To: design office
Subject: remote control tracked slope mower

Our customer is a rental company for groundcare machines. Its clients mow dams and road embankments where a man on a ride-on mower would be in danger. It wants 300 machines a year, and its depots will repair them with hand tools and with wearing parts from the general trade.

What the machine has to do:
- Cut a swath of at least 700 mm. The operator sets the cutting height by radio, at least from 30 to 140 mm.
- Run on petrol, with 27 hp (20 kW) installed.
- Mow on slopes up to 45 degrees in any direction. It must stand and creep on 55 degrees without tipping or running away.
- Travel at 4.5 km/h or more on the level.
- Obey its operator from up to 100 m.
- Stop blades and travel, and hold on the slope, when a stop button is pressed or the signal is lost. This must not depend on software.

Limits:
- It goes on a small trailer: at most 1,450 mm wide, 1,600 mm long and 600 kg. Clients also sling it from a crane hook.
- It passes under branches and guard rails at 850 mm.
- It works in rain, wet clippings and dust, in air up to 35 °C. Switchgear has to be sealed to IP65.

Cost: aim for 9,000 dollars ex works, with everything fitted. At this volume I expect little money for tooling, so say early if a part needs any.

Layout, processes and suppliers are open. Please report where a target is tight; the rental company will train its clients on the real limits.

The designer's answer:

**Holding half a tonne on a bank**

The slope decides most of this machine, so I start there. I budget 490 kg, but adding up the parts gives about 514 kg, and I size the drives for that. With rolling resistance of a tenth of the load on the ground, a 45 degree climb needs 514 x 9.81 x (0.707 + 0.071) = 3,900 N, half of it from each track.

The cutter can go ahead of the tracks or between them. Ahead, it could cut the full width. But the tracks are 1,313 mm long, and a 418 mm rotor in front makes 1,731 mm against the 1,600 allowed. Shorter tracks would cost tipping margin. So the deck goes between the tracks, and I accept that it can't mow what the tracks run over. The idlers stand 1,059 mm apart. The rear one is smaller, 160 mm against 204, so that it can stand far back within the length.

Each track is a bought rubber one, 180 mm wide with 49 links of 60 mm. Its twelve-tooth sprocket has a pitch radius of 114.6 mm, so 45 degrees takes 225 N m a side and 55 degrees 253 N m. A 48 V, 2 kW brushless motor gives 6 N m rated; through 40:1 at 95% that is 228 N m, with 380 at peak. At 4,800 rpm the sprocket turns at 120 rpm, which is 5.2 km/h. A spring-applied 12 N m brake on the motor holds 480 N m at the sprocket, twice what 55 degrees asks.

Hydrostatic drive is the usual rival. Here the engine will move up and down with the deck, so pressure hoses would have to cross a moving gap. Cables do that in a slack loop, and electric motors suit radio control.

**A deck that carries its own engine**

A single 700 mm rotor straight on the crankshaft would be simplest. At 3,600 rpm its tips would run at 132 m/s, far over the 96.5 m/s accepted for ride-on mowers. Two rotors of 418 mm run at 79 m/s with a plain 1:1 belt. Their spindles are 396 mm apart across the machine, so the cut is 814 mm and the paths overlap by 22. I stagger them by 200 mm along it. The centres are then 444 mm apart, more than the 424 mm that two swinging blades can reach, so they can't touch.

If the engine stayed on the frame, the belt would run up to 70 mm out of plane over 268 mm between centres, or 15 degrees. No V-belt stands that. So engine, generator, tank and belts all ride on the deck. Four 20 mm chromed posts guide it in PTFE-lined bushes, and two 2,500 N actuators lift it. The lifted parts weigh about 170 kg, or 830 N for each actuator. Their self-locking screws hold the height without a brake. The posts stand in flanged sockets that float 2 mm each way on the deck until the guides have placed them, so the welded frame needn't match the deck closely.

The blade belt has to pass 53 N m at a 65 mm radius, or 815 N. The jockey's spring is stretched 128 mm at 2.8 N/mm, which gives 360 N and keeps about 300 N in the slack side. The tight side then carries 1,115 N, a ratio of 3.7, which a V-belt holds easily. The jockey's tail has a square hole for a half-inch bar, so a depot can change the belt by hand. An electromagnetic clutch with a blade brake sits on the crankshaft and comes out through a hatch in the deck.

**What 300 a year will pay for**

A pressed deck is out: every 30,000 dollars of die would add 100 dollars to each machine of the first year. Deck, track beams, pedestal and electrics box are laser-cut and folded, in 2 to 5 mm steel. The frame is 40 x 40 x 3 mm tube, sawn, drilled and welded in a jig. Where a bolt passes through a tube I weld in a sleeve, so that tightening can't crush it.

The wheels are the exception. A front idler cut from bar would start at 26 kg and end near 9, so idlers and rollers are sand-cast in ductile iron, from three patterns that have to be paid for, and turned on treads, faces and bores. The casting asks for a 12 mm wall round the front idler's groove, through which the risers feed the lower tread. All ten wheels take the same sealed 6204 bearings. The front axle slides 60 mm in slots, pushed by a fork and an M16 adjuster that a 30 mm spanner reaches through the beam.

**Current, gas and heat in one box**

The generator gives 3 kW. Climbing 45 degrees at the motors' rated speed takes 2 x 225 N m x 8.4 rad/s = 3.8 kW at the sprockets, so four 12 V, 20 Ah batteries in series make up the difference. I take lead-acid for its price and carry the weight. A fifth battery starts the engine and feeds the 12 V side.

Charging gives off gas, and contactors make sparks. The batteries therefore stand in a welded bay open to the air, through slots of 15 cm² a row where EN 62485-2 asks for 7. Everything in the box that switches is in the room round it, sealed by a 3 mm foam gasket squeezed to 2 mm on a 20 mm land. The drivers' fins stand outside. Downhill power goes into a brake resistor on the roof, with 25 mm of air and a bright shield beneath it; flat on the roof, it would heat the paint and the cables below. Clippings that lie on it could catch fire, so its guard carries a thermal switch that is reset by hand.

The stop button, the receiver's own stop relay and the resistor's thermal switch lie in series in one 12 V rail. That rail feeds the relay coils, clutch, contactor coil and fuel solenoid. Breaking it stops the blades and cuts fuel and spark, whatever the controller does. It also takes away the drivers' enable, at which they should drop the track brakes.

**Putting it together**

The deck is built up first with spindles and jockey, then takes the power unit, belts, curtains and rotors. The frame is lowered over it and the posts go in from above. Tank, undercarriages with their drives, and electrics box follow. The leads between box and deck hang in loops, with a gland at each end to keep the pull off the terminals. Blades, rotors and clutch come off from below, and the sprocket unbolts outward from its hub once the track is off.

**How the targets come out**

The model that follows still lacks three changes: longer tracks, a receiver whose stop needs no software, and trade blades with a carrier to suit. All of them hold up its release, as does whatever is called not shown below.

- Swath: met, 814 mm with our own blades; those from the trade must still cut 700. About 240 mm on each side, under and beside the tracks, is left for the next pass.
- Cutting height: met, 25 to 165 mm where 30 to 140 is asked. The full stroke takes 28 s.
- Power: met, 20 kW on petrol. At full load the 8 litre tank lasts about an hour.
- 45 degrees: to be tested. The climb takes 225 of 228 N m, a margin of 1% that rests on my figure for rolling resistance and that the weight of longer tracks may use up, so the climb has to be worked out anew with them; steering on the slope draws on the motors' peak. Long climbs drain the batteries and must be slowed, and steep descents are slowed to spare the resistor. Grip on wet grass and the engine's lubrication at this angle are to be tested.
- 55 degrees: missed until the tracks are longer, and then to be tested. I estimate tipping at 58 degrees backwards with deck raised and tank full, which is little margin. The rear idlers must go farther back on longer tracks, as the 1,600 mm allow; how far has to be worked out, and turning will take more torque. The climb takes 11% more than rated torque, so it is for creeping only.
- Speed: not shown. 4.5 km/h takes 4,170 rpm from motors rated at 3,200, so it rests on weakening their field. The makers of motor and driver must confirm that, or the motor must change.
- Range of 100 m: to be tested. The aerial's tip stands above the engine even with the deck raised.
- Stop without software: not shown for the stop button on the machine. It breaks the rail itself, but the track brakes hang on the drivers' outputs, which rolling motors can still feed once the contactor is open. These outputs must drop by hardware, or a relay on the rail must break the brake leads. For the transmitter's stop and a lost signal it is missed: there the rail depends on the bought receiver, whose failsafe is software. The receiver must be one whose stop relay drops out by hardware when the signal fails, and the transmitter's stop must cut that signal. Whether the trade sells such a pair is to be found out; it and the stopping distance are to be tested.
- Size: met, 1,300 wide, 1,406 long and 769 mm high to the aerial's tip, within 1,450, 1,600 and 850. Longer tracks may reach 203 mm farther back at most.
- Mass: met, 490 kg budgeted and 514 by the sum of parts, of 600 allowed.
- Slinging: the eyes do for upright pulls only, and the frame isn't shown. If the sling's legs differ in length, two of the four eyes may carry everything, and a rear one then takes close to 3,000 N, as it is nearer the centre of mass. DIN 580 rates M10 eyes at 230 kg each for an upright pull, so two of them would fall 54 kg short. The eyes are therefore M16, rated at 700 kg each, in 28 mm bosses through the bumpers, and any two can take the weight. The front one of such a pair pulls with about 2,050 N, 520 mm ahead of the outrigger. Alone, its rail would see 1,070 N m or some 220 MPa, and S235 yields at 235. What guide plate and lift beam take over must be worked out, and the rail stiffened if that is too little. The sling needs a spreader that keeps its legs upright, as slanting ones would press on the electrics box.
- IP65 and 35 °C: to be tested. The resistor itself gets very hot and must be kept free of clippings. The thermal switch is there to halt the machine before they can catch fire; a test has to set it and show that ordinary descents don't trip it.
- Depot repair: met for bearings and belts, which are trade sizes. Wheels, sprockets and blades are our own parts, so there it is missed and depots must stock them. Trade disc-mower blades must replace ours, with carrier and swath worked out anew. Will the buyer accept our own wheels and sprockets?
- Cost: not costed, so the 9,000 dollars aren't shown; quotes for bought parts and our own hours have to be added up before release. Folded sheet, sawn tube, lead batteries and trade bearings serve it.

With the plugs of the left and right drivers swapped, the machine would steer wrongly, so they are keyed and neither fits the other's socket. The plugs of the two actuators are alike, but swapping them harms no part. A short drive belongs after every repair.

design.py (build123d, millimetres) builds the pieces and their assembly, and ends with product, the parts list, where each made piece names the folder of its shop programs. Its other words: bodies: what moves as one, the first standing still; joins: how the copies of a body hold; joints: a tree, each at 0 in the pose drawn; stops: copies that meet at the end of a range; loops: pins that close a linkage; couples: gears, screws, belts and cables; springs: their two ends; cables: drawn only; order: each copy with the way it comes from, and how far; show: about six seconds of the product at work; along: threaded on before the wire is fixed; yearly: how many are made in a year; spec: the ratings, loads, sizes and flows of such a product; drives: what moves each axis. Part 1 of 4:

FILE: design.py
"""Radio-controlled tracked slope mower: 27 hp V-twin, two belt-driven rotors, electric track drives.

x runs across, y from front to rear, z up from the ground.
"""

import math
from collections import defaultdict
from functools import cache

from build123d import *


X, Y, Z = Vector(1, 0, 0), Vector(0, 1, 0), Vector(0, 0, 1)
SIDES = {"left": -1, "right": 1}

# ---- Stock and standard holes
SHEET, COVER, PLATE, THICK = 2, 3, 5, 8  # steel thicknesses; up to 5, each is bent at a radius of one thickness
THICK_BEND_R = 12
TUBE, TUBE_WALL, TUBE_R = 40, 3, 5
CLEAR = {3: 3.4, 4: 4.5, 5: 5.5, 6: 6.6, 8: 9, 10: 11, 12: 13.5, 16: 17.5}
PITCH = {3: 0.5, 4: 0.7, 5: 0.8, 6: 1, 8: 1.25, 10: 1.5, 12: 1.75, 16: 2}
TAP_DRILL = {5: 4.2, 6: 5, 8: 6.8, 10: 8.5, 12: 10.2, 16: 14}
SINK = {8: 18, 12: 27}  # countersinks for ISO 10642 heads
POINT = 0.3  # length of a 118 degree drill point, per mm of diameter
LEAD_IN = 0.8
BEARINGS = {"6204": (20, 28.6, 47, 14), "6205": (25, 33.6, 52, 15)}  # ISO 15: bore, inner ring, outside, width
SEAT_FIT, SEAT_SHOULDER = 0.02, 3  # outer rings that turn are pressed in (N7), those that stand slide in (H7)
CIRCLIPS = {47: (1.75, 49.5, 1.85, 6.4, 4.4), 52: (2, 55, 2.15, 6.7, 4.7)}  # DIN 472: ring, groove, its width, lug, back

# ---- Tracks: 180 x 60, 49 links
TRACK_X, TRACK_W, LINKS = 560, 180, 49
CARCASS, CORD, LUG_H, HORN_H, POCKET_H = 20, 10, 16, 22, 17  # CORD: pitch line outside the inner face
IDLER_R, REAR_R, ROLLER_R, SPROCKET_R = 102, 80, 55, 104.6
TRACK_IN = CARCASS + LUG_H  # height of the inner face over the ground
IDLER_Z, REAR_Z, ROLLER_Z = TRACK_IN + IDLER_R, TRACK_IN + REAR_R, TRACK_IN + ROLLER_R
FRONT_Y, REAR_Y = 122, 1181  # the rear idler is small and far back, to keep it upright on 55 degrees
ROLLER_Y = (400, 660, 920)
DRIVE_Y, DRIVE_Z = 980, 378
TRACK_WHEELS = [((FRONT_Y, IDLER_Z), IDLER_R), ((REAR_Y, REAR_Z), REAR_R), ((DRIVE_Y, DRIVE_Z), SPROCKET_R)]

# ---- Wheels and track beams
WHEEL_W, GROOVE_W, GROOVE_FLOOR_W, GROOVE_H, TREAD_EDGE = 100, 62, 54, 25, 2
HUB_R, WEB, RIM = 36, 9, 8
GROOVE_WALL = 12  # round the front idler's groove, through which the risers feed its lower tread
BEARING_GAP, AXLE_D, AXLE_THREAD, AXLE_HOLE = 60, 25, 28, 12.5
BEAM_IN, BEAM_TOP, BEAM_LOW, BEAM_WEB = 120, 195, 66, (256, 1110)
CHEEK_R = 42
CHEEK_ROOT_Z, CHEEK_ROOT_R = REAR_Z + CHEEK_R, 24  # each cheek sweeps up into the web, below the bend
TENSION = (-20, 40)  # travel of the front axle
FORK_W, FORK_H, FORK_NOSE, FORK_BACK = 119.4, 60, 22, 114
BULKHEAD_Y, BULKHEAD_LOW = 330, 115
WINDOW, WINDOW_R = ((296, 326), (88, 174)), 15  # a 30 mm spanner swings 45 degrees in it
ADJUSTER_AF, ADJUSTER_HEX, ADJUSTER_NECK, ADJUSTER_END, ADJUSTER_PLAY = 30, 24, 22, 5, 0.4
NECK_CLIP = (1.2, 21, 1.3, 4.2, 2.8)  # DIN 471: ring, groove, its width, lug, back
ROD_L, ROD_AHEAD = 150, 22
OUTRIGGER_Y, OUTRIGGER_W, OUTRIGGER_BOLTS = (510, 732), 140, (-35, 35)
TOWER_Y, TOWER_LOW, TOWER_BOLT_Y = (838, 1070), 110, 855
SHELF_X, SHELF_L = (396, 526), 240
FOOT_X, FOOT_Y, FOOT_T = (450, 510), (-100, 100), 14

# ---- Sprockets and gear motors, along the drive axis from the sprocket's middle
TEETH, TOOTH_R, TOOTH_ROOT, TOOTH_TIP, SPROCKET_T = 12, 120.6, 27, 19, 20  # 16 high, flanks of 14 degrees
SPROCKET_PCD, SPROCKET_BOLTS, LIGHTENING_PCD, LIGHTENING_D = 86, 6, 152, 28
DRIVE_HUB_D, DRIVE_HUB, DRIVE_FLANGE_D, DRIVE_FLANGE_T = 60, (-33, 23), 110, 14
OUTPUT_D, OUTPUT_KEY, OUTPUT_KEY_AT = 35, (10, 8, 50), -6  # DIN 6885
END_WASHER_D = 50
REDUCER, REDUCER_W, REDUCER_R, BELL = (-160, -36), 160, 94, -215
REDUCER_BOLTS_AT, REDUCER_BOLTS = -147, (-42, -10, 33)
MOTOR_UP, MOTOR_D, MOTOR_END, BRAKE_D, BRAKE_L, RATIO = 14, 150, -395, 112, 55, 40

# ---- Frame
FRAME_Z = 260
FRAME_TOP = FRAME_Z + TUBE / 2
BUMPER_Y, BUMPER_L, EYE_X = -80, 1038, 494
REAR_BUMPER_Y, REAR_BUMPER_L = 1274, 872  # guards the electrics box, and has an eye at each rail
RAIL_X, RAIL_Y = 410, (BUMPER_Y + TUBE / 2, REAR_BUMPER_Y - TUBE / 2)
CROSS_Y, BOX_BOLT_X = (1082, 1200), (-215, 215)
BEARER_X, BEARER_Z, BEARER_Y = RAIL_X + TUBE, 284, (835, 1100)
SHELF_Z = BEARER_Z + TUBE / 2
RAIL_SLEEVE_D, BEARER_SLEEVE_D, BEARER_SLEEVE_BORE, BOSS_D, BOSS_THREAD, WELD_FIT = 16, 20, 14, 20, 22, 0.2
EYE_BOSS_D, EYE_BOSS_THREAD = 28, 32  # for M16 eyes, any two of which carry the machine

# ---- Deck lift
LIFT = (-87, 53)  # cutting height 25 to 165, between the actuators' end switches
OVERRUN = 2  # the posts' collars catch the deck this much lower
POST_X, POST_Y, POST_D, POST_THREADS = 350, (326, 845), 19.95, (24, 16)
GUIDE_BORE, BUSH_L = 23, 25
GUIDE_D, GUIDE_FLANGE_D, GUIDE_UP, GUIDE_DOWN = 36, 66, 30, 30
GUIDE_PLATE_IN, GUIDE_LOBE = 335, 42
LIFT_BEAM_Z, LIFT_BEAM_Y = 458, (292, 880)
LIFT_BEAM_TOP = LIFT_BEAM_Z + TUBE / 2
SLEEVE_D, SLEEVE_HOLE, SLEEVE_L, SLEEVE_HEAD_D, SLEEVE_HEAD_H, SLEEVE_ROOM = 30, 30.5, 43, 37.4, 14, 25.6
COLLAR_D, COLLAR_T = 24.5, 4
POST_COVER_D, POST_COVER_WALL, POST_COVER_L, PLUG_HEAD = 42, 2, 144, 4
TIES_Y, LIFT_CABLE_D = (620, 790), 7
UPRIGHTS, UPRIGHT_W = ((350, 400), (361, 730)), 50
ACTUATOR_X, ACTUATOR_Y, ACTUATOR_SHUT, EYE_W, PIN_HOLE = 306, 520, 245, 20, 10.2
LUG_R, LUG_GAP, DECK_PIN_H, LUG_PAD = 14, 20.8, 19, (90, 110)
PIN_D, PIN_L, PIN_END, PIN_CROSS_HOLE = 10, 45, 4.5, 3.2  # ISO 2341 B

# ---- Deck
DECK_W, DECK_Y, DECK_TOP, SKIRT_LOW = 850, (-75, 1040), 180, 104  # the rear flap can't fold in as far as the blades
RIB_X, RIB_Y, RIB_H = (-283, -96, 96, 283), (-70, 200), 53
BAFFLE_Y, BAFFLE_H = 270, 45
DEFLECTOR_Y, DEFLECTOR_L, DEFLECTOR_ANGLE = 470, 90, 35  # turns what the right rotor throws along the skirt into the curtain
CURTAIN_W, CURTAIN_H, CURTAIN_T, FLAPS, SLIT_W, SLIT_H = 764, 70, 5, 8, 3, 38
CURTAIN_BOLTS_X, CURTAIN_BOLT_DROP, STRIP_H = (-350, -190, -40, 40, 190, 350), 14, 24
FRONT_CURTAIN_Z, REAR_CURTAIN_Z = 153, 157  # heights of their bolts
DISCHARGE_TOP, REAR_CURTAIN_H = 146, 76  # the cuttings leave at the rear, under a rubber flap
# Each post stands in a socket, which finds its place from the guides before it is bolted
POST_FOOT_D, POST_FOOT_PCD, SOCKET_D, SOCKET_BORE, SOCKET_DEPTH, SOCKET_FLOOR, POST_FLOAT = 68, 54, 30, 20, 32, 6, 2
THICK_WASHER = (17, 6.4, 3)  # DIN 7349, over the deck's wide holes
HATCH_HOLE, HATCH_NOTCH, HATCH_EDGE = 170, (52, 120), 18  # the clutch and its ear come out this way
HATCH_X, HATCH_Y = (-75, 75), (-75, 110)  # its bolts, from the crankshaft
PEDESTAL_W, PEDESTAL_Y, PEDESTAL_TOP, PEDESTAL_FOOT = 262, (255, 905), 325, 40
PEDESTAL_BOLTS = [(x, y) for y in (PEDESTAL_Y[0] - 26, PEDESTAL_Y[1] + 26) for x in (-100, 0, 100)]
ARCH_Y, ARCH_TOP = (392, 860), 268
# Both covers reach past the arches and down to the deck
BELT_COVER_X, BELT_COVER_Y, BELT_COVER_TOP, BELT_COVER_LOW = 284, (385, PEDESTAL_Y[1]), 283, 187
BELT_COVER_BOLTS, BELT_COVER_BOLT_Z = (420, 520, 888), 300  # ahead of the tank and behind it

# ---- Cutters and belts: two staggered rotors cut 814, all that fits between the tracks
CRANK, CRANK_D, CRANK_KEY, CRANK_END, ENGINE_BOLT = (0, 390), 25.4, (6.35, 6.35, 80), 226, 90
SPINDLES = {"left": (-198, 770), "right": (198, 570)}
ROTOR_R, PIVOT_R, CARRIER_Z, CARRIER_W, CARRIER_PCD, PILOT_D = 212, 120, 118, 80, 50, 24
BLADE_W, BLADE_T, BLADE_PLAY, BEVEL_ANGLE, BEVEL_LAND, BEVEL_FROM = 56, 5, 0.4, 30, 0.5, 25
PIVOT_D, PIVOT_HEAD_D, PIVOT_HEAD_H = 26, 36, 4
SPINDLE_FLANGE_D, SPINDLE_FLANGE_T, SPINDLE_SHOULDER, SPINDLE_KEY = 70, 10, 32, (8, 7, 20)
HOUSING_D, HOUSING_Z, HOUSING_FLANGE_D, HOUSING_PCD = 66, (140, 219), 110, 90
LOW_BEARING_Z, HIGH_BEARING_Z, SPINDLE_TOP, BEARING_FLOAT = 147, 197, 245, 0.5  # the upper bearing locates, the lower one floats
B_BELT, A_BELT = (16.6, 11, 4.2), (13, 8, 3.3)  # ISO 4184, as they lie in their grooves: top width, height, pitch line below the top
FLANK = math.tan(math.radians(34 / 2))  # ISO 4183: section B up to 190, section A up to 118
BLADE_BELT_Z, BLADE_PULLEY_D, B_RIM, B_DEPTH = 233, 130, 24, 15
SPINDLE_KEY_Z, SPACER_BORE = BLADE_BELT_Z - 2, 26
PULLEY_NOSE_D, PULLEY_NOSE_FACE_D = 36, 33.5
CHARGE_BELT_Z, CRANK_PULLEY_D, GENERATOR_PULLEY_D, A_RIM, A_DEPTH = 306, 112, 100, 19, 12
GENERATOR, GENERATOR_D, GENERATOR_H, GENERATOR_SHAFT, GENERATOR_KEY = (0, 714), 160, 135, 20, (6, 6, 14)
GENERATOR_BOLT, GENERATOR_FOOT, GENERATOR_SLIDE = (76, 62), (176, 148, 16), 30
JACK_Y, JACK_H, JACK_LUG, JACK_L = 619, 11, (32, 24), 50  # the screw that tensions the charging belt
PULLEY_HUB = (-10, 12)  # of both charging pulleys, from the belt's middle
JOCKEY_PIVOT, JOCKEY_ARM, JOCKEY_ANGLE, JOCKEY_D = (-190, 625), 140, -35, 125
JOCKEY_SWING = (-10, 22)  # gives 26 of belt to fit it, and takes up 54
ARM_Z, ARM_W, ARM_STOP, ARM_HOOK = 197, 48, 62, (118, 36)
ARM_TAIL, ARM_SQUARE = 45, 13  # a 1/2 inch drive bar in its tail pulls the jockey back
ARM_HUB_D, ARM_HUB_SEAT, ARM_HUB_L, ARM_FOOT_T, ARM_PLAY = 36, 32, 53, 4, 0.2
STOP_PIN_D, STOP_PIN_L, STOP_SLOT_W = 12, 45, 14
CLUTCH_STOP, CLUTCH_STOP_W, CLUTCH_STOP_L, CLUTCH_PLAY = (0, CRANK[1] + 98), 24, 42, 2
SPRING_D, SPRING_WIRE, SPRING_COILS, SPRING_FREE, SPRING_L, SPRING_ANGLE = 36, 4, 28, 172, 300, 68  # over its hooks; it pulls with 360 N, and the belt with 300
FINGER_W, FINGER_R, HOOK_HOLE, ANCHOR_W, ANCHOR_BACK = 12, 9, 6, 36, 22

# ---- Engine, from the middle of its mounting face
CYLINDERS = ((-45, 156), (45, 139))  # bank angle and height
HEAD_END, SHROUD_LOW, CLEANER_TOP, ENGINE_TOP = 236, 227, 330, 342
MUFFLER_AT, MUFFLER_D, MUFFLER_L = (7, -270, 53), 104, 322
GUARD_R, GUARD_T, GUARD_L, GUARD_ARC, GUARD_SCREWS = 58, 1.2, 334, (-76, 104), (-111, 111)
GUARD_SLOTS, GUARD_PITCH, GUARD_SLOT_W, GUARD_ROWS = 27, 11.2, 5, ((-54, -12), (9, 44), (56, 92))
ELBOW_SCREWS = [(x, z) for x in (-42, 42) for z in (165, 193)]
PUMP_AT, FILTER_AT = (-174, -188, 276), (-237, -60, 125)
SERVO_AT, SERVO_SCREWS, SERVO_H = (176, -196, 198), (-26, 26), 22
HORN_AT, HORN_R, LEVER_AT, THROTTLE = (-10, 0), 16, (-10, 36), (-25, 25)  # from the servo
HOSE_D, HOSE_BORE, SPIGOT_BORE, SPIGOT_L = 13, 8, 5, 18
JUNCTION_AT, JUNCTION_SCREWS, JUNCTION = (95, 580), (-22, 22), (40, 70, 30)
STARTER_AT, STARTER_D = (165, 150), 74  # radius and angle
LOOM_Y, LOOM_Z, LOOM_W, LOOM_FLANGE = 840, 515, 230, 25  # the bracket that grips the deck's cables

# ---- Fuel tank
TANK_X, TANK_Y, TANK_TOP, FILLER = (-278, -144), (545, 875), 500, (-236, 610)
OUTLET = Vector(FILTER_AT[0], TANK_Y[0], BELT_COVER_TOP + 22)
TAP_BOSS, TAP_THREAD, TAP_BODY, TAP_PLUG, TAP_LEVER = 8, 14, 24, 12, (8, 26)  # the fuel tap
STRAP_Y, STRAP_W, STRAP_ROD_X, STRAP_FOOT_X, STRAP_SUNK = 700, 30, -292, -116, 3
HOOK_Z, HOOK_R, HOOK_L, HOOK_TOP, HOOK_THREAD = 226, 8, 26, 514, 30

# ---- Electrics box
BOX_W, BOX_Y, BOX_TOP = 776, (1063, 1250), 565
BOX_FLOOR, BOX_WALL, BOX_MIDDLE = FRAME_TOP + SHEET, BOX_Y[0] + SHEET, (FRAME_TOP + BOX_TOP) / 2
GASKET_T, GASKET_GAP, GASKET_SPACER_D, LAND = 3, 2, 8, 20  # foam, squeezed by a third down to its spacers, on a land all round
FACE_Y, PANEL_Y, PANEL_W = BOX_Y[1] + SHEET, BOX_Y[1] + SHEET + GASKET_GAP, BOX_W + 2 * SHEET
# The batteries have a bay of their own, open to the air. All that switches lies in the sealed room round it.
BAY_X, BAY_TOP, BAY_LINTEL, DRAIN_D = 236, 486, 470, 8
BAY_SILL, BAY_KERB, KERB_X = 10, 20, 186  # the batteries stand behind the kerb; the clamp's feet pass beside it
BAY_SLOT, BAY_SLOTS_X = (44, 5), tuple(range(-180, 181, 60))  # 15 cm2 a row, where EN 62485-2 asks for 7
REAR_SLOTS_Z, FRONT_SLOTS_Z = (308, 463), 478
BAY_GLANDS, BAY_GLAND_Z = {"pack plus": (1, 1194), "pack minus": (1, 1160), "12 V minus": (1, 1126), "12 V plus": (-1, 1230)}, 470  # side and place
SHIELD_W, SHIELD_Z, SHIELD_T = 450, (400, 456), 4
ROOM_X = (BAY_X + PANEL_W / 2) / 2  # middle of the room on each side of the bay
CLINCH_HOLE, STANDOFF_HOLE, CONTROL_HOLE, GLAND_HOLE, BUSH_HOLE, STUD_HOLE = 6.4, 4.2, 22.3, 20.3, 12.3, 7
REAR_PARTS = {"Stop button": "Stop contacts", "Isolator": "Isolator body", "Key switch": "Key contacts", "Start button": "Start contacts", "Lamp": "Lamp holder"}
CONTROLS = {"Isolator": (ROOM_X, 515), "Key switch": (-ROOM_X, 515), "Start button": (-40, 515), "Lamp": (20, 515)}
ISOLATOR_STUDS = {"pack": (13, -12), "generator": (-13, 12), "load": (13, 12)}
BREAKERS, VENT_AT = ((-340, 400), (340, 400)), (120, 515)
GLAND_X, GLAND_Z = tuple(range(-234, 235, 36)), 528
STOP_AT, AERIAL_AT, AERIAL_BASE, AERIAL_TOP = (90, 1200), (-83, 1200), 701, 769
BATTERY, BATTERY_X = (77, 181, 167), (-154, -77, 0, 77, 154)
BATTERY_Y = BOX_Y[1] - BATTERY[1] / 2  # pads on the front wall press them against the kerb
PAD_L, PAD_W, PAD_T, PAD_GAP, PAD_X = 140, 20, 6, 4, (-82, 82)  # foam, squeezed by a third
CLAMP_X, CLAMP_W, CLAMP_BOLT_X = BATTERY_X[-1] + BATTERY[0] / 2 + PAD_GAP, 40, 221
BOARD, BOARD_AT, STANDOFF_L, STANDOFF_THREAD = (100, 160, 1.6), (-307, 392), 10, 4
BOARD_HOLES = [(x, y) for x in (-45, 45) for y in (-75, 0, 75)]
# the board's sockets, from its middle
SOCKETS = {"supply": (20, -68), "left lift": (42, -45), "right lift": (-42, -45), "stop": (42, -19), "solenoid": (-42, -19), "engine": (-20, 6), "radio stop": (42, 14),
           "contactor": (-42, 14), "panel": (-42, 40), "left driver": (28, 70), "right driver": (-28, 70), "receiver": (9, 70), "tilt": (-8, 70)}
# The drivers go in through the box's ends, and their fins stay outside
DRIVER_FLANGE, DRIVER_BODY, DRIVER_FINS, DRIVER_Y = (115, 200, 4), (96, 156, 32), 40, 1160
DRIVER_SCREWS = [(u, v) for u in (-45, 45) for v in (-88, 88)]
# on the box's studs: size, spacing of the two studs, place, the way that it stands, and its terminals
UNITS = {"Converter": ((74, 74, 32), 88, (ROOM_X, BOX_WALL, 345), Y, 3), "Contactor": ((70, 50, 62), 84, (ROOM_X, BOX_WALL, 425), Y, 4),
         "Shunt": ((80, 30, 30), 94, (ROOM_X, BOX_WALL, 500), Y, 4), "Receiver": ((70, 46, 28), 84, (-ROOM_X, BOX_WALL, 505), Y, 3),
         "Main fuse": ((80, 32, 34), 94, (ROOM_X, 1180, BOX_FLOOR), Z, 2), "Tilt sensor": ((56, 36, 22), 70, (-ROOM_X, 1140, BOX_FLOOR), Z, 1),
         "Starter solenoid": ((56, 40, 60), 70, (-ROOM_X, 1195, BOX_FLOOR), Z, 3), "Brake resistor": ((410, 70, 52), 430, (0, 1103, BOX_TOP), Z, 0)}
EAR_T, STUD_L, BOX_STUD_L = 3, 15, 55
RESISTOR_GAP, RESISTOR_FOOT_W, RESISTOR_SHIELD_T = 25, 40, 1  # air and a bright shield keep the brake resistor's heat off the roof


# ======================================================================================== sketches and features
def polar(r, degrees, centre=(0, 0)):
    return centre[0] + r * math.cos(math.radians(degrees)), centre[1] + r * math.sin(math.radians(degrees))


def facing(point, way, x_dir=None):
    """A place at point whose z axis runs along way."""
    return Plane(origin=point, z_dir=way, x_dir=x_dir or (Y if abs(Vector(way).X) > 0.99 else X)).location


def across(y):
    """The upright plane at y, with x and z as its axes."""
    return Plane.XZ.offset(-y)


def outline(points, plane=Plane.XY):
    """A closed sketch through corners (u, v), or (u, v, radius) where they are rounded."""
    corners = []
    for before, here, after in zip(points[-1:] + points[:-1], points, points[1:] + points[:1]):
        p = Vector(here[:2])
        if len(here) == 2:
            corners.append((p,))
            continue
        a, b = (Vector(before[:2]) - p).normalized(), (Vector(after[:2]) - p).normalized()
        half, r = math.acos(a.dot(b)) / 2, here[2]
        corners.append((p + a * r / math.tan(half), p + (a + b).normalized() * (r / math.sin(half) - r), p + b * r / math.tan(half)))
    with BuildSketch(plane) as sketch:
        with BuildLine():
            for corner, following in zip(corners, corners[1:] + corners[:1]):
                if len(corner) == 3:
                    ThreePointArc(*corner)
                if (following[0] - corner[-1]).length > 1e-6:
                    Line(corner[-1], following[0])
        make_face()
    return sketch.sketch


def folded(points, t, plane, r=None):
    """The section of a folded sheet: points follow one face, and the metal lies to their left. r is the inner radius."""
    r = r or t
    ways = [(Vector(b) - Vector(a)).normalized() for a, b in zip(points, points[1:])]
    near, far = [], []
    for p, a, b in zip(points, ways[:1] + ways, ways + ways[-1:]):
        q, turn = Vector(p) + Z.cross(a + b) * t / (1 + a.dot(b)), a.cross(b).Z
        radii = ((), ()) if abs(turn) < 1e-9 else ((r + t,), (r,)) if turn > 0 else ((r,), (r + t,))
        near.append((*p, *radii[0]))
        far.append((q.X, q.Y, *radii[1]))
    return outline(near + far[::-1], plane)


def oblong(u, v, r=None, plane=Plane.XY):
    """A rectangle from u[0] to u[1] and v[0] to v[1]."""
    return outline([(a, b, r) if r else (a, b) for a, b in ((u[0], v[0]), (u[1], v[0]), (u[1], v[1]), (u[0], v[1]))], plane)


def half_section(points):
    """Corners (radius, z) of a piece that is revolved about z."""
    return outline(points, Plane.XZ)


def span(size, middle=0):
    return middle - size / 2, middle + size / 2


def block(x, y, z, r=None, mode=Mode.ADD):
    """Adds a block between the given limits, its upright edges rounded by r."""
    extrude(oblong(x, y, r, Plane.XY.offset(z[0])), amount=z[1] - z[0], dir=Z, mode=mode)


def peg(d, start, way, length, mode=Mode.ADD):
    """Adds a cylinder that runs from start along way."""
    with Locations(facing(start, way)):
        Cylinder(d / 2, length, align=(Align.CENTER, Align.CENTER, Align.MIN), mode=mode)


def holes(d, points, plane=Plane.XY, reach=2000):
    """Holes at points of a plane, reach deep to both sides of it."""
    with Locations(*[plane.location * Location(p) for p in points]):
        Cylinder(d / 2, 2 * reach, mode=Mode.SUBTRACT)


def pilot_depth(d, depth):
    return depth + 4 * PITCH[d]


def tapped(d, depth, face, way):
    """Corners of a blind tapped hole on the axis, from its mouth at z = face to the drill's point."""
    r, end = TAP_DRILL[d] / 2, pilot_depth(d, depth)
    return [(a, face + way * b) for a, b in ((d / 2, 0), (d / 2, depth), (r, depth), (r, end), (0, end + POINT * 2 * r))]


def keyway_top(bore, key):
    """Distance from the axis to the floor of a hub's keyway."""
    return bore / 2 + key[1] - key_depth(key) + 0.3


def key_depth(key):
    return {8: 5, 7: 4, 6: 3.5, 6.35: 3.6}[key[1]]


def hub_keyway(bore, key):
    block((0, keyway_top(bore, key)), span(key[0]), span(400), mode=Mode.SUBTRACT)


def shaft_keyway(d, key, z):
    with BuildSketch(Plane.YZ.offset(d / 2 - key_depth(key))) as slot:
        with Locations((0, z)):
            SlotOverall(key[2], key[0], rotation=90)
    extrude(slot.sketch, amount=d, dir=X, mode=Mode.SUBTRACT)


def wraps(wheels, grow=0):
    """A belt's way, anticlockwise round wheels (centre, radius); a negative radius presses on its back.
    For each wheel: centre, radius, and the belt's heading on to it and off it, in degrees."""
    headings = [math.degrees(math.atan2(b[1] - a[1], b[0] - a[0]) - math.asin((q - r) / math.dist(a, b))) for (a, r), (b, q) in zip(wheels, wheels[1:] + wheels[:1])]
    return [(c, r + grow, on, on + ((off - on) % 360 if r > 0 else -((on - off) % 360))) for (c, r), on, off in zip(wheels, headings[-1:] + headings[:-1], headings)]


def belt_line(wheels, grow=0):
    arcs = [[polar(r, a - 90, c) for a in (on, (on + off) / 2, off)] for c, r, on, off in wraps(wheels, grow)]
    with BuildLine() as line:
        for arc, following in zip(arcs, arcs[1:] + arcs[:1]):
            ThreePointArc(*arc)
            Line(arc[-1], following[0])
    return line.wire()


def belt_places(wheels, grow, count, shift):
    """count even places (point, heading) along a belt, shift pitches on from the top of its last wheel."""
    turns, stretches = wraps(wheels, grow), []
    for (c, r, on, off), (d, q, _, _) in zip(turns[-1:] + turns[:-1], turns):
        stretches += [(r * math.radians(off - on), c, r, on), (math.dist(polar(r, off - 90, c), polar(q, off - 90, d)), polar(r, off - 90, c), 0, off)]
    length, start = sum(s[0] for s in stretches), turns[-1][1] * math.radians((180 - turns[-1][2]) % 360)
    for k in range(count):
        left = (start + (k + shift) * length / count) % length
        for run, c, r, heading in stretches:
            if left <= run:
                heading += math.degrees(left / r) if r else 0
                yield (polar(r, heading - 90, c) if r else polar(left, heading, c)), heading
                break
            left -= run


def square_tube(length):
    """Adds a length of frame tube along y, from y = 0."""
    extrude(oblong(span(TUBE), span(TUBE), TUBE_R, across(0)), amount=length, dir=Y)
    extrude(oblong(span(TUBE - 2 * TUBE_WALL), span(TUBE - 2 * TUBE_WALL), TUBE_R - TUBE_WALL, across(0)), amount=length, dir=Y, mode=Mode.SUBTRACT)


# ======================================================================================== frame
def bumper(length, eye_x):
    with BuildPart() as bar:
        square_tube(length)
        holes(EYE_BOSS_D + WELD_FIT, [(0, length / 2 + s * eye_x) for s in (-1, 1)])
    return bar.part


def make_bumper():
    return bumper(BUMPER_L, EYE_X)


def make_rear_bumper():
    return bumper(REAR_BUMPER_L, RAIL_X)


def tapped_boss(length, d=10, outside=BOSS_D, depth=BOSS_THREAD):
    with BuildPart() as boss:
        peg(outside, (0, 0, 0), Z, length)
        holes(TAP_DRILL[d], [(0, 0)])
        peg(d, (0, 0, length), -Z, depth, Mode.SUBTRACT)
    return boss.part


def make_eye_boss():
    """Ties both walls of a bumper to the eye bolt."""
    return tapped_boss(TUBE, 16, EYE_BOSS_D, EYE_BOSS_THREAD)


TOWER_X = TRACK_X - BEAM_IN / 2 - PLATE - THICK  # the drive tower's inner face
TOWER_BOSS_L = TOWER_X - BEARER_X + TUBE / 2


def make_tower_boss():
    """Runs across the drive bearer, and takes the bolt of the drive tower."""
    return tapped_boss(TOWER_BOSS_L)


def make_rail():
    with BuildPart() as rail:
        square_tube(RAIL_Y[1] - RAIL_Y[0])
        holes(RAIL_SLEEVE_D + WELD_FIT, [(y + b - RAIL_Y[0], 0) for y in OUTRIGGER_Y for b in OUTRIGGER_BOLTS], Plane.YZ)
    return rail.part


def make_rail_sleeve():
    return washer(RAIL_SLEEVE_D, CLEAR[10], TUBE)


def make_bearer_sleeve():
    return washer(BEARER_SLEEVE_D, BEARER_SLEEVE_BORE, TUBE)


CROSS_L = 2 * RAIL_X - TUBE


def make_cross_member():
    with BuildPart() as member:
        square_tube(CROSS_L)
        holes(RAIL_SLEEVE_D + WELD_FIT, [(0, CROSS_L / 2 + x) for x in BOX_BOLT_X])
    return member.part


def make_drive_bearer():
    with BuildPart() as bearer:
        square_tube(BEARER_Y[1] - BEARER_Y[0])
        holes(BEARER_SLEEVE_D + WELD_FIT, [(0, DRIVE_Y + y - BEARER_Y[0]) for y in FOOT_Y])
        holes(BOSS_D + WELD_FIT, [(TOWER_BOLT_Y - BEARER_Y[0], 0)], Plane.YZ)
    return bearer.part


def make_lift_beam():
    with BuildPart() as beam:
        square_tube(LIFT_BEAM_Y[1] - LIFT_BEAM_Y[0])
        holes(SLEEVE_HOLE, [(0, y - LIFT_BEAM_Y[0]) for y in POST_Y])
    return beam.part


def make_guide_plate():
    """Lies along the rail and carries both lower guides; origin midway between them."""
    half, rail, waist = (POST_Y[1] - POST_Y[0]) / 2, RAIL_X - TUBE / 2 - POST_X, GUIDE_PLATE_IN - POST_X
    end = [(rail, half + GUIDE_LOBE), (-GUIDE_LOBE, half + GUIDE_LOBE, 38), (-GUIDE_LOBE, half - 25, 38), (waist, half - 55, 20)]
    with BuildPart() as plate:
        extrude(outline(end + [(p[0], -p[1], *p[2:]) for p in end[::-1]]), amount=THICK, dir=Z)
        holes(GUIDE_D + 0.4, [(0, -half), (0, half)])
    return plate.part


def make_upright():
    with BuildPart() as upright:
        block(span(LIFT_BEAM_Z - TUBE / 2 - FRAME_TOP), span(UPRIGHT_W), span(THICK))
    return upright.part


def bush_bore(low, high, d=GUIDE_BORE):
    """Corners of a bore with a lead-in at each end, from the top down."""
    return [(d / 2 + LEAD_IN, high), (d / 2, high - LEAD_IN), (d / 2, low + LEAD_IN), (d / 2 + LEAD_IN, low)]


def make_lower_guide():
    r, flange = GUIDE_D / 2, GUIDE_FLANGE_D / 2
    with BuildPart() as guide:
        revolve(half_section([(r - 1, -GUIDE_DOWN), (r, 1 - GUIDE_DOWN), (r, 0), (flange, 0), (flange, THICK - 1), (flange - 1, THICK), (r, THICK),
                              (r, GUIDE_UP - 1), (r - 1, GUIDE_UP), *bush_bore(-GUIDE_DOWN, GUIDE_UP)]), Axis.Z)
    return guide.part


SLEEVE_SEAT = BUSH_L - SLEEVE_L  # where the post's stop collar lands if an actuator's pin is out


def make_upper_guide():
    r, head, bore = SLEEVE_D / 2, SLEEVE_HEAD_D / 2, GUIDE_BORE / 2
    with BuildPart() as guide:
        revolve(half_section([(bore + LEAD_IN, -SLEEVE_L), (r - 0.5, -SLEEVE_L), (r, 0.5 - SLEEVE_L), (r, 0), (head, 0), (head, SLEEVE_HEAD_H - 1), (head - 1, SLEEVE_HEAD_H),
                              (SLEEVE_ROOM / 2, SLEEVE_HEAD_H), (SLEEVE_ROOM / 2, SLEEVE_SEAT), (bore, SLEEVE_SEAT), (bore, LEAD_IN - SLEEVE_L)]), Axis.Z)
        peg(5, (0, 0, SLEEVE_HEAD_H / 2), Y, head, Mode.SUBTRACT)  # M5 for the cover
    return guide.part


ACTUATOR_FOOT = DECK_TOP + DECK_PIN_H
ACTUATOR_TOP = ACTUATOR_FOOT + LIFT[1] + ACTUATOR_SHUT


def make_beam_lug():
    """Hangs the actuator inboard of the lift beam; origin at the pin."""
    low, far = LIFT_BEAM_TOP - ACTUATOR_TOP, POST_X - ACTUATOR_X + TUBE / 2 - TUBE_R
    with BuildPart() as lug:
        extrude(outline([(-LUG_R, low, 10), (far, low), (far, low + 8), (24, LUG_R), (-LUG_R, LUG_R, 12)]), amount=THICK / 2, both=True)
        holes(PIN_HOLE, [(0, 0)])
    return lug.part


def make_deck_lug():
    with BuildPart() as lug:
        extrude(outline([(-LUG_R - 2, PLATE - DECK_PIN_H), (LUG_R + 2, PLATE - DECK_PIN_H), (LUG_R, LUG_R, 13), (-LUG_R, LUG_R, 13)]), amount=THICK / 2, both=True)
        holes(PIN_HOLE, [(0, 0)])
    return lug.part


def make_lug_pad():
    """Spreads an actuator's force over the deck."""
    with BuildPart() as pad:
        block(span(LUG_PAD[0]), span(LUG_PAD[1]), (0, PLATE), 15)
    return pad.part


POST_LOW = DECK_TOP + THICK - SOCKET_DEPTH
POST_L = LIFT_BEAM_TOP + SLEEVE_SEAT - LIFT[0] + OVERRUN - POST_LOW
POST_FOOT_HOLES = [polar(POST_FOOT_PCD / 2, a) for a in (45, 135, 225, 315)]


def make_post():
    r = POST_D / 2
    with BuildPart() as post:
        revolve(half_section([(r - 1, 0), (r, 1), (r, POST_L - 1), (r - 1, POST_L), *tapped(8, POST_THREADS[1], POST_L, -1), *tapped(10, POST_THREADS[0], 0, 1)[::-1]]), Axis.Z)
    return post.part


def washer(outside, bore, t):
    with BuildPart() as ring:
        peg(outside, (0, 0, 0), Z, t)
        holes(bore, [(0, 0)])
    return ring.part


def make_stop_collar():
    return washer(COLLAR_D, 8.4, COLLAR_T)


def make_post_foot():
    """A flanged socket that hangs through the deck and takes the post's bending; origin on the deck."""
    r, flange, bore, seat = SOCKET_D / 2, POST_FOOT_D / 2, SOCKET_BORE / 2, THICK - SOCKET_DEPTH
    low = seat - SOCKET_FLOOR
    with BuildPart() as foot:
        revolve(half_section([(0, low), (r - 1, low), (r, low + 1), (r, 0), (flange, 0), (flange, THICK - 1), (flange - 1, THICK),
                              (bore + LEAD_IN, THICK), (bore, THICK - LEAD_IN), (bore, seat), (0, seat)]), Axis.Z)
        holes(CLEAR[10], [(0, 0)])
        holes(6, POST_FOOT_HOLES)  # M6
    return foot.part


def make_end_washer():
    return washer(END_WASHER_D, 13, PLATE)


def make_post_cover():
    with BuildPart() as cover:
        peg(POST_COVER_D, (0, 0, 0), Z, POST_COVER_L)
        holes(POST_COVER_D - 2 * POST_COVER_WALL, [(0, 0)])
        peg(CLEAR[5], (0, 0, SLEEVE_HEAD_H / 2), Y, POST_COVER_D, Mode.SUBTRACT)
    return cover.part


# ======================================================================================== undercarriage
BEAM_OUT = BEAM_IN / 2 + PLATE


def make_track_beam():
    """A channel, open downward, whose cheeks run on past the web to carry the idlers."""
    nose, tail, high, low = FRONT_Y + TENSION[0] - CHEEK_R, REAR_Y + CHEEK_R, IDLER_Z + CHEEK_R, IDLER_Z - CHEEK_R
    side = [(nose, low, 38), (BEAM_WEB[0], BEAM_LOW), (BEAM_WEB[1], BEAM_LOW), (tail, REAR_Z - CHEEK_R, 34), (tail, REAR_Z + CHEEK_R, 34),
            (BEAM_WEB[1], CHEEK_ROOT_Z, CHEEK_ROOT_R), (BEAM_WEB[1], BEAM_TOP + 5), (BEAM_WEB[0], BEAM_TOP + 5), (BEAM_WEB[0], CHEEK_ROOT_Z, CHEEK_ROOT_R), (nose, high, 38)]
    with BuildPart() as beam:
        extrude(folded([(BEAM_OUT, BEAM_LOW), (BEAM_OUT, BEAM_TOP), (-BEAM_OUT, BEAM_TOP), (-BEAM_OUT, BEAM_LOW)], PLATE, across(nose)), amount=tail - nose, dir=Y)
        extrude(outline(side, Plane.YZ), amount=BEAM_IN, both=True, mode=Mode.INTERSECT)
        holes(AXLE_HOLE, [(REAR_Y, REAR_Z), *[(y, ROLLER_Z) for y in ROLLER_Y]], Plane.YZ)
        with BuildSketch(Plane.YZ):
            with Locations((FRONT_Y + sum(TENSION) / 2, IDLER_Z)):
                SlotOverall(TENSION[1] - TENSION[0] + 12.3, AXLE_HOLE)
            add(oblong(*WINDOW, WINDOW_R))
        extrude(amount=BEAM_IN, both=True, mode=Mode.SUBTRACT)
    return beam.part


def make_outrigger():
    """Ties the track beam to the rail; origin on the rail's outer face, at ground level."""
    wall, half = TRACK_X - BEAM_OUT - RAIL_X - TUBE / 2, OUTRIGGER_W / 2
    reach = wall + 70
    gusset = [(-1, 150), (25, 150), (wall, 115), (wall, BEAM_TOP), (reach, BEAM_TOP), (reach, BEAM_TOP + 12), (50, FRAME_TOP), (-1, FRAME_TOP)]
    with BuildPart() as outrigger:
        extrude(folded([(reach, half), (0, half), (0, -half), (reach, -half)], THICK, Plane.XY, THICK_BEND_R), amount=FRAME_TOP, dir=Z)
        extrude(outline(gusset, Plane.XZ), amount=OUTRIGGER_W, both=True, mode=Mode.INTERSECT)
        holes(CLEAR[10], [(y, FRAME_Z) for y in OUTRIGGER_BOLTS], Plane.YZ)
    return outrigger.part


def make_drive_tower():
    with BuildPart() as tower:
        extrude(outline([(TOWER_Y[0], TOWER_LOW, 15), (TOWER_Y[1], TOWER_LOW, 15), (TOWER_Y[1], SHELF_Z), (TOWER_Y[0], SHELF_Z)]), amount=THICK / 2, both=True)
        holes(CLEAR[10], [(TOWER_BOLT_Y, BEARER_Z)])
    return tower.part


def make_drive_shelf():
    with BuildPart() as shelf:
        block(SHELF_X, span(SHELF_L), (0, THICK), 8)
        holes(CLEAR[12], [(x, y) for x in FOOT_X for y in FOOT_Y])
    return shelf.part


def make_bulkhead():
    """Carries the adjuster's neck and takes its thrust; origin on the adjuster's axis."""
    half, top, low = BEAM_IN / 2, BEAM_TOP - PLATE - IDLER_Z, BULKHEAD_LOW - IDLER_Z
    with BuildPart() as plate:
        extrude(outline([(-half, low), (half, low), (half, top - 7), (half - 7, top), (7 - half, top), (-half, top - 7)]), amount=THICK, dir=Z)
        holes(ADJUSTER_NECK + 2 * ADJUSTER_PLAY, [(0, 0)])
    return plate.part


def make_tension_fork():
    """Origin on the front axle."""
    half, nose, back = FORK_W / 2, -FORK_NOSE, FORK_BACK + THICK
    with BuildPart() as fork:
        extrude(folded([(half, nose), (half, back), (-half, back), (-half, nose)], THICK, Plane.XY, THICK_BEND_R), amount=FORK_H / 2, both=True)
        holes(AXLE_HOLE, [(0, 0)], Plane.YZ)
        holes(CLEAR[16], [(0, 0)], Plane.XZ)
    return fork.part


ADJUSTER_GROOVE = ADJUSTER_HEX + THICK + 2 * ADJUSTER_PLAY
ADJUSTER_L = ADJUSTER_GROOVE + ADJUSTER_END


def make_adjuster():
    """A long M16 nut whose neck rides in the bulkhead, kept there by a circlip."""
    neck, (_, groove, width, *_) = ADJUSTER_NECK / 2, NECK_CLIP
    with BuildPart() as nut:
        with BuildSketch():
            RegularPolygon(ADJUSTER_AF / 2, 6, major_radius=False)
        extrude(amount=ADJUSTER_HEX)
        revolve(half_section([(0, ADJUSTER_HEX), (neck, ADJUSTER_HEX), (neck, ADJUSTER_GROOVE), (groove / 2, ADJUSTER_GROOVE), (groove / 2, ADJUSTER_GROOVE + width),
                              (neck, ADJUSTER_GROOVE + width), (neck, ADJUSTER_L - LEAD_IN), (neck - LEAD_IN, ADJUSTER_L), (0, ADJUSTER_L)]), Axis.Z)
        holes(16, [(0, 0)])
    return nut.part


WHEEL_BORE, WHEEL_BEARING_W = BEARINGS["6204"][2:]
WHEEL_CLIP = BEARING_GAP / 2 + WHEEL_BEARING_W


def wheel_rim(r):
    """Corners of one tread and its half of the groove for the track's horns."""
    face = WHEEL_W / 2
    return [(r - TREAD_EDGE, face), (r, face - TREAD_EDGE), (r, GROOVE_W / 2), (r - GROOVE_H, GROOVE_FLOOR_W / 2, 4)]


def idler_dish():
    """Corners of the cast dish between hub and rim."""
    face, inner = WHEEL_W / 2, IDLER_R - GROOVE_H - GROOVE_WALL
    return [(HUB_R, face), (HUB_R + 2, WEB / 2, 5), (inner - 1, WEB / 2, 5), (inner + 1, GROOVE_FLOOR_W / 2 + GROOVE_WALL, 6),
            (IDLER_R - RIM - 1, GROOVE_W / 2 + GROOVE_WALL - 1, 4), (IDLER_R - RIM, face)]


def rear_dish():
    face, floor = WHEEL_W / 2, GROOVE_W / 2 + RIM
    return [(HUB_R, face), (HUB_R + 2, floor, 4), (REAR_R - RIM - 1, floor, 4), (REAR_R - RIM, face)]


def both_halves(points):
    return points + [(p[0], -p[1], *p[2:]) for p in points[::-1]]


def bearing_seat(size, shoulder, face, tight=SEAT_FIT, play=0):
    """Corners of a bearing's seat, from its shoulder past the circlip's groove to the face."""
    _, _, d, width = BEARINGS[size]
    r, way, room, (_, groove, slot, *_) = (d - tight) / 2, math.copysign(1, face - shoulder), width + play, CIRCLIPS[d]
    steps = [(d / 2 - SEAT_SHOULDER, 0), (r, 0), (r, room), (groove / 2, room), (groove / 2, room + slot), (r, room + slot)]
    return [(a, shoulder + way * b) for a, b in steps] + [(r, face - way * LEAD_IN), (r + LEAD_IN, face)]


def wheel(outside):
    with BuildPart() as body:
        revolve(half_section(both_halves(bearing_seat("6204", BEARING_GAP / 2, WHEEL_W / 2) + outside)), Axis.Z)
    return body.part


def make_idler():
    return wheel(idler_dish() + wheel_rim(IDLER_R))


def make_rear_idler():
    return wheel(rear_dish() + wheel_rim(REAR_R))


def make_roller():
    return wheel(wheel_rim(ROLLER_R))


FRONT_AXLE_L = FORK_W - 2 * THICK


def axle(length):
    end, seat = length / 2, BEARINGS["6204"][0] / 2
    with BuildPart() as body:
        revolve(half_section(both_halves([*tapped(12, AXLE_THREAD, end, -1)[::-1], (seat - LEAD_IN, end), (seat, end - LEAD_IN), (seat, BEARING_GAP / 2), (AXLE_D / 2, BEARING_GAP / 2)])), Axis.Z)
    return body.part


def make_axle():
    return axle(BEAM_IN)


def make_front_axle():
    return axle(FRONT_AXLE_L)


def make_sprocket():
    root = math.sqrt(SPROCKET_R**2 - (TOOTH_ROOT / 2) ** 2) - 2
    tooth = outline([(root, -TOOTH_ROOT / 2 - 0.5), (TOOTH_R, -TOOTH_TIP / 2, 4), (TOOTH_R, TOOTH_TIP / 2, 4), (root, TOOTH_ROOT / 2 + 0.5)])
    with BuildPart() as sprocket:
        with BuildSketch() as face:
            Circle(SPROCKET_R)
            with PolarLocations(0, TEETH):
                add(tooth)
            fillet(face.vertices().filter_by(lambda v: abs(math.hypot(v.X, v.Y) - SPROCKET_R) < 0.01 and abs(v.Y) > 0.01), 4)
            Circle(DRIVE_HUB_D / 2 + 0.2, mode=Mode.SUBTRACT)
            with PolarLocations(SPROCKET_PCD / 2, SPROCKET_BOLTS, 30):
                Circle(CLEAR[10] / 2, mode=Mode.SUBTRACT)
            with PolarLocations(LIGHTENING_PCD / 2, SPROCKET_BOLTS):
                Circle(LIGHTENING_D / 2, mode=Mode.SUBTRACT)
        extrude(amount=SPROCKET_T / 2, both=True)
    return sprocket.part


SPROCKET_HOLES = [polar(SPROCKET_PCD / 2, 30 + 360 / SPROCKET_BOLTS * k) for k in range(SPROCKET_BOLTS)]


def make_sprocket_hub():
    (low, high), r, flange, seat = DRIVE_HUB, DRIVE_HUB_D / 2, DRIVE_FLANGE_D / 2, -SPROCKET_T / 2
    back = seat - DRIVE_FLANGE_T
    with BuildPart() as hub:
        revolve(half_section([(r - 1, low), (r, low + 1), (r, back), (flange - 1, back), (flange, back + 1), (flange, seat - 1), (flange - 1, seat), (r, seat),
                              (r, high - 1), (r - 1, high), *bush_bore(low, high, OUTPUT_D)]), Axis.Z)
        holes(10, SPROCKET_HOLES)
        hub_keyway(OUTPUT_D, OUTPUT_KEY)
    return hub.part

def make_track():
    """Endless rubber track with steel cores: staggered lugs outside, guide horns and drive pockets inside. Its plane is xy."""

    def tread(z, bar, nub, near, far, half_nub):
        mid = (near + far) / 2 + 2
        half = [(bar, near), (bar, mid - half_nub - 3), (nub, mid - half_nub), (nub, mid + half_nub), (bar, mid + half_nub + 3), (bar, far)]
        return outline(half + [(-u, v) for u, v in half[::-1]], across(z))

    with BuildPart() as lug:
        loft([tread(4 - CARCASS + CORD, 18, 28, 12, TRACK_W / 2 - 0.5, 12), tread(CORD - TRACK_IN, 9, 19, 19, TRACK_W / 2 - 8, 7)], ruled=True)
    with BuildPart() as horn:
        loft([oblong(span(28), (13, 28), None, across(CORD - 3)), oblong(span(14), (16, 23), None, across(CORD + HORN_H))], ruled=True)
    with BuildPart() as pocket:
        loft([oblong(span(36), span(24), None, across(CORD + 4)), oblong(span(26), span(23), None, across(CORD - POCKET_H))], ruled=True)
    with BuildPart() as ground:  # flattens the lugs that roll on to it
        block((0, 2 * REAR_Y), (-5, 0), span(2 * TRACK_W))

    def links(shape, shift):
        return [Location((*p, 0), (0, 0, a)) * shape for p, a in belt_places(TRACK_WHEELS, CORD, LINKS, shift)]

    with BuildPart() as track:
        extrude(Face(belt_line(TRACK_WHEELS, CARCASS), [belt_line(TRACK_WHEELS)]), amount=TRACK_W / 2, both=True)
        add(links(pocket.part, 0), mode=Mode.SUBTRACT, clean=False)
        add(links(lug.part, 0.25) + links(lug.part.mirror(Plane.XY), 0.75) + links(horn.part, 0.5) + links(horn.part.mirror(Plane.XY), 0.5), clean=False)
        add(ground.part, mode=Mode.SUBTRACT, clean=False)
    return track.part


# ---- The gear motor: z runs outboard from the sprocket's middle, x points up
GEAR_FOOT = SHELF_Z + THICK - DRIVE_Z
MOTOR_AXIS = (MOTOR_UP, 0)


def make_reducer_housing():
    half = REDUCER_W / 2
    shoulder = math.sqrt(REDUCER_R**2 - half**2)
    with BuildPart() as housing:
        with BuildSketch(Plane.XY.offset(REDUCER[0])):
            with BuildLine():
                Polyline((shoulder, half), (GEAR_FOOT, half), (GEAR_FOOT, -half), (shoulder, -half))
                ThreePointArc((shoulder, -half), (REDUCER_R, 0), (shoulder, half))
            make_face()
        extrude(amount=REDUCER[1] - REDUCER[0], dir=Z)
        fillet(housing.faces().sort_by(Axis.Z)[-1].edges().filter_by(lambda e: e.center().X > GEAR_FOOT + 1), 8)
        block((GEAR_FOOT, GEAR_FOOT + FOOT_T), span(SHELF_L - 4), (FOOT_X[0] - TRACK_X - 18, REDUCER[1]))
        block((-7, -1), span(REDUCER_W + 8), (REDUCER[0] + 28, REDUCER[1] - 8))  # parting rib
        peg(112, (*MOTOR_AXIS, BELL), Z, REDUCER[0] - BELL)
        peg(MOTOR_D, (*MOTOR_AXIS, BELL), Z, 10)
        peg(16, (REDUCER_R - 3, 0, -125), X, 8)  # breather
        holes(CLEAR[12], [(y, x - TRACK_X) for x in FOOT_X for y in FOOT_Y], Plane.YZ)
        peg(116, (0, 0, -148), Z, 82, Mode.SUBTRACT)  # gear room
        peg(45.1, (0, 0, -70), Z, 40, Mode.SUBTRACT)
        peg(25.1, (*MOTOR_AXIS, BELL), Z, 70, Mode.SUBTRACT)
        for s in (-1, 1):
            for x in REDUCER_BOLTS:
                peg(6, (x, s * half, REDUCER_BOLTS_AT), -s * Y, 16, Mode.SUBTRACT)
    return housing.part


def make_reducer_output():
    end, r = DRIVE_HUB[1] - 1, OUTPUT_D / 2
    with BuildPart() as shaft:
        revolve(half_section([(0, -118), (57.5, -118), (57.5, -66.1), (22.5, -66.1), (22.5, DRIVE_HUB[0]), (r, DRIVE_HUB[0]), (r, end - 1), (r - 1, end), *tapped(12, AXLE_THREAD, end, -1)]), Axis.Z)
        shaft_keyway(OUTPUT_D, OUTPUT_KEY, OUTPUT_KEY_AT)
    return shaft.part


def make_drive_motor():
    """Finned case with its stator; origin on its own axis."""
    with BuildPart() as motor:
        with BuildSketch(Plane.XY.offset(MOTOR_END + 16)):
            Circle(MOTOR_D / 2 - 13)
            with PolarLocations(MOTOR_D / 2 - 9, 28):
                Rectangle(14, 5)
        extrude(amount=BELL - MOTOR_END - 40)
        peg(MOTOR_D, (0, 0, BELL), -Z, 24)
        peg(MOTOR_D - 6, (0, 0, MOTOR_END), Z, 16)
        block((55, 88), span(56), span(56, MOTOR_END + 54))  # terminal box
        peg(71, (0, 0, MOTOR_END + 20), Z, BELL - MOTOR_END - 44, Mode.SUBTRACT)
        holes(20.1, [(0, 0)])
    return motor.part


def make_motor_rotor():
    with BuildPart() as rotor:
        revolve(half_section([(0, MOTOR_END - 22), (10, MOTOR_END - 22), (10, MOTOR_END + 20.1), (35, MOTOR_END + 20.1), (35, BELL - 24.1), (10, BELL - 24.1),
                              (10, BELL + 1), (12.5, BELL + 1), (12.5, -118.2), (0, -118.2)]), Axis.Z)
    return rotor.part


def make_motor_brake():
    r = BRAKE_D / 2
    with BuildPart() as brake:
        revolve(half_section([(r - 8, MOTOR_END), (r, MOTOR_END), (r, MOTOR_END - BRAKE_L, 4), (0, MOTOR_END - BRAKE_L), (0, MOTOR_END - 24), (18, MOTOR_END - 24),
                              (18, MOTOR_END - 9.4), (r - 8, MOTOR_END - 9.4)]), Axis.Z)
    return brake.part


def make_brake_disc():
    with BuildPart() as disc:
        revolve(half_section([(10, MOTOR_END - 0.2), (48, MOTOR_END - 0.2), (48, MOTOR_END - 9.2), (17, MOTOR_END - 9.2), (17, MOTOR_END - 20), (10, MOTOR_END - 20)]), Axis.Z)
    return disc.part


# ======================================================================================== deck and cutters
JOCKEY_AT = polar(JOCKEY_ARM, JOCKEY_ANGLE, JOCKEY_PIVOT)
JOCKEY_STOP = polar(ARM_STOP, JOCKEY_ANGLE, JOCKEY_PIVOT)
HOUSING_HOLES = [polar(HOUSING_PCD / 2, a) for a in (45, 135, 225, 315)]
HATCH_HOLES = [(u, v) for u in HATCH_X for v in HATCH_Y]
POSTS = [(s * POST_X, y) for s in (-1, 1) for y in POST_Y]
DECK_UNDER = DECK_TOP - PLATE


def make_deck():
    half, (front, rear) = DECK_W / 2, DECK_Y
    flat_end, relief = rear - 2 * PLATE, DECK_TOP - 2 * PLATE - 1
    side = [(front, DECK_TOP + 1), (front, SKIRT_LOW + 12, 8), (front + 40, SKIRT_LOW, 20), (rear, SKIRT_LOW), (rear, relief), (flat_end, relief), (flat_end, DECK_TOP + 1)]
    with BuildPart() as deck:
        extrude(folded([(half, SKIRT_LOW), (half, DECK_TOP), (-half, DECK_TOP), (-half, SKIRT_LOW)], PLATE, across(front)), amount=rear - front, dir=Y)
        extrude(outline(side, Plane.YZ), amount=DECK_W, both=True, mode=Mode.INTERSECT)
        extrude(folded([(rear, DISCHARGE_TOP), (rear, DECK_TOP), (rear - 50, DECK_TOP)], PLATE, Plane.YZ), amount=half - 2 * PLATE, both=True)
        holes(HOUSING_D + 0.5, SPINDLES.values())
        holes(CLEAR[8], PEDESTAL_BOLTS + [(x + u, y + v) for x, y in SPINDLES.values() for u, v in HOUSING_HOLES])
        holes(HATCH_HOLE, [CRANK])
        block(span(HATCH_NOTCH[0]), (CRANK[1], CRANK[1] + HATCH_NOTCH[1]), (DECK_UNDER, DECK_TOP), 8, Mode.SUBTRACT)
        holes(CLEAR[8], [(CRANK[0] + u, CRANK[1] + v) for u, v in HATCH_HOLES])
        holes(SOCKET_D + 2 * POST_FLOAT, POSTS)
        holes(6 + 2 * POST_FLOAT, [(x + u, y + v) for x, y in POSTS for u, v in POST_FOOT_HOLES])
        holes(10.2, [JOCKEY_PIVOT])
        holes(STOP_PIN_D + 0.2, [JOCKEY_STOP])
        holes(CLEAR[6], [(x, REAR_CURTAIN_Z) for x in CURTAIN_BOLTS_X], across(rear), 2 * PLATE)
    return deck.part


def make_clutch_hatch():
    with BuildPart() as hatch:
        block(*[(low - HATCH_EDGE, high + HATCH_EDGE) for low, high in (HATCH_X, HATCH_Y)], (0, COVER), 15)
        holes(CLEAR[8], HATCH_HOLES)
    return hatch.part


def make_deck_rib():
    with BuildPart() as rib:
        extrude(outline([(RIB_Y[0], 0), (RIB_Y[0], -RIB_H, 6), (RIB_Y[0] + 100, -RIB_H), (RIB_Y[1], -20), (RIB_Y[1], 0)]), amount=PLATE / 2, both=True)
    return rib.part


def make_baffle():
    """Stiffens the deck ahead of the front posts and carries the front curtain."""
    half = DECK_W / 2 - PLATE
    with BuildPart() as baffle:
        extrude(outline([(7 - half, 0), (-half, -7), (-half, -BAFFLE_H), (half, -BAFFLE_H), (half, -7), (half - 7, 0)]), amount=PLATE / 2, both=True)
        holes(CLEAR[6], [(x, FRONT_CURTAIN_Z - DECK_UNDER) for x in CURTAIN_BOLTS_X])
    return baffle.part


def make_deflector():
    """Origin at the skirt, under the deck."""
    low = SKIRT_LOW - DECK_UNDER
    with BuildPart() as deflector:
        extrude(outline([(12, 0), (0, -7), (0, low), (DEFLECTOR_L, low, 10), (DEFLECTOR_L, 0)]), amount=PLATE / 2, both=True)
    return deflector.part


def make_rear_curtain():
    with BuildPart() as curtain:
        block(span(DECK_W), (CURTAIN_BOLT_DROP - REAR_CURTAIN_H, CURTAIN_BOLT_DROP), (0, CURTAIN_T), 4)
        holes(CLEAR[6], [(x, 0) for x in CURTAIN_BOLTS_X])
    return curtain.part


def make_curtain():
    low = CURTAIN_BOLT_DROP - CURTAIN_H
    with BuildPart() as curtain:
        with BuildSketch():
            add(oblong(span(CURTAIN_W), (low, CURTAIN_BOLT_DROP), 4))
            with Locations((0, low)):
                with GridLocations(CURTAIN_W / FLAPS, 0, FLAPS - 1, 1):
                    SlotOverall(2 * SLIT_H, SLIT_W, rotation=90, mode=Mode.SUBTRACT)
        extrude(amount=CURTAIN_T, dir=Z)
        holes(CLEAR[6], [(x, 0) for x in CURTAIN_BOLTS_X])
    return curtain.part


def make_curtain_strip():
    with BuildPart() as strip:
        block(span(CURTAIN_W), span(STRIP_H), (0, COVER), 4)
        holes(CLEAR[6], [(x, 0) for x in CURTAIN_BOLTS_X])
    return strip.part


ENGINE_HOLES = [(u, v) for u in (-ENGINE_BOLT, ENGINE_BOLT) for v in (-ENGINE_BOLT, ENGINE_BOLT)]  # four M10 on a 254 circle
GENERATOR_HOLES = [(u, v) for u in span(2 * GENERATOR_BOLT[0]) for v in span(2 * GENERATOR_BOLT[1])]


def make_pedestal():
    (front, rear), foot = PEDESTAL_Y, DECK_TOP + PLATE
    section = [(rear + PEDESTAL_FOOT, foot), (rear, foot), (rear, PEDESTAL_TOP), (front, PEDESTAL_TOP), (front, foot), (front - PEDESTAL_FOOT, foot)]
    with BuildPart() as pedestal:
        extrude(folded(section, PLATE, Plane.YZ), amount=PEDESTAL_W / 2, both=True)
        holes(70, [CRANK])
        holes(CLEAR[10], [(CRANK[0] + u, CRANK[1] + v) for u, v in ENGINE_HOLES])
        holes(CLEAR[8], PEDESTAL_BOLTS + [(STRAP_FOOT_X, STRAP_Y)])
        holes(CLEAR[5], [(JUNCTION_AT[0], JUNCTION_AT[1] + v) for v in JUNCTION_SCREWS])
        holes(12, [JUNCTION_AT])  # the clutch's lead
        with BuildSketch():  # the generator slides to tension its belt
            with Locations(GENERATOR):
                SlotCenterToCenter(GENERATOR_SLIDE, 40, rotation=90)
                with Locations(*GENERATOR_HOLES):
                    SlotCenterToCenter(GENERATOR_SLIDE, CLEAR[8], rotation=90)
        extrude(amount=PEDESTAL_TOP, mode=Mode.SUBTRACT)
    return pedestal.part
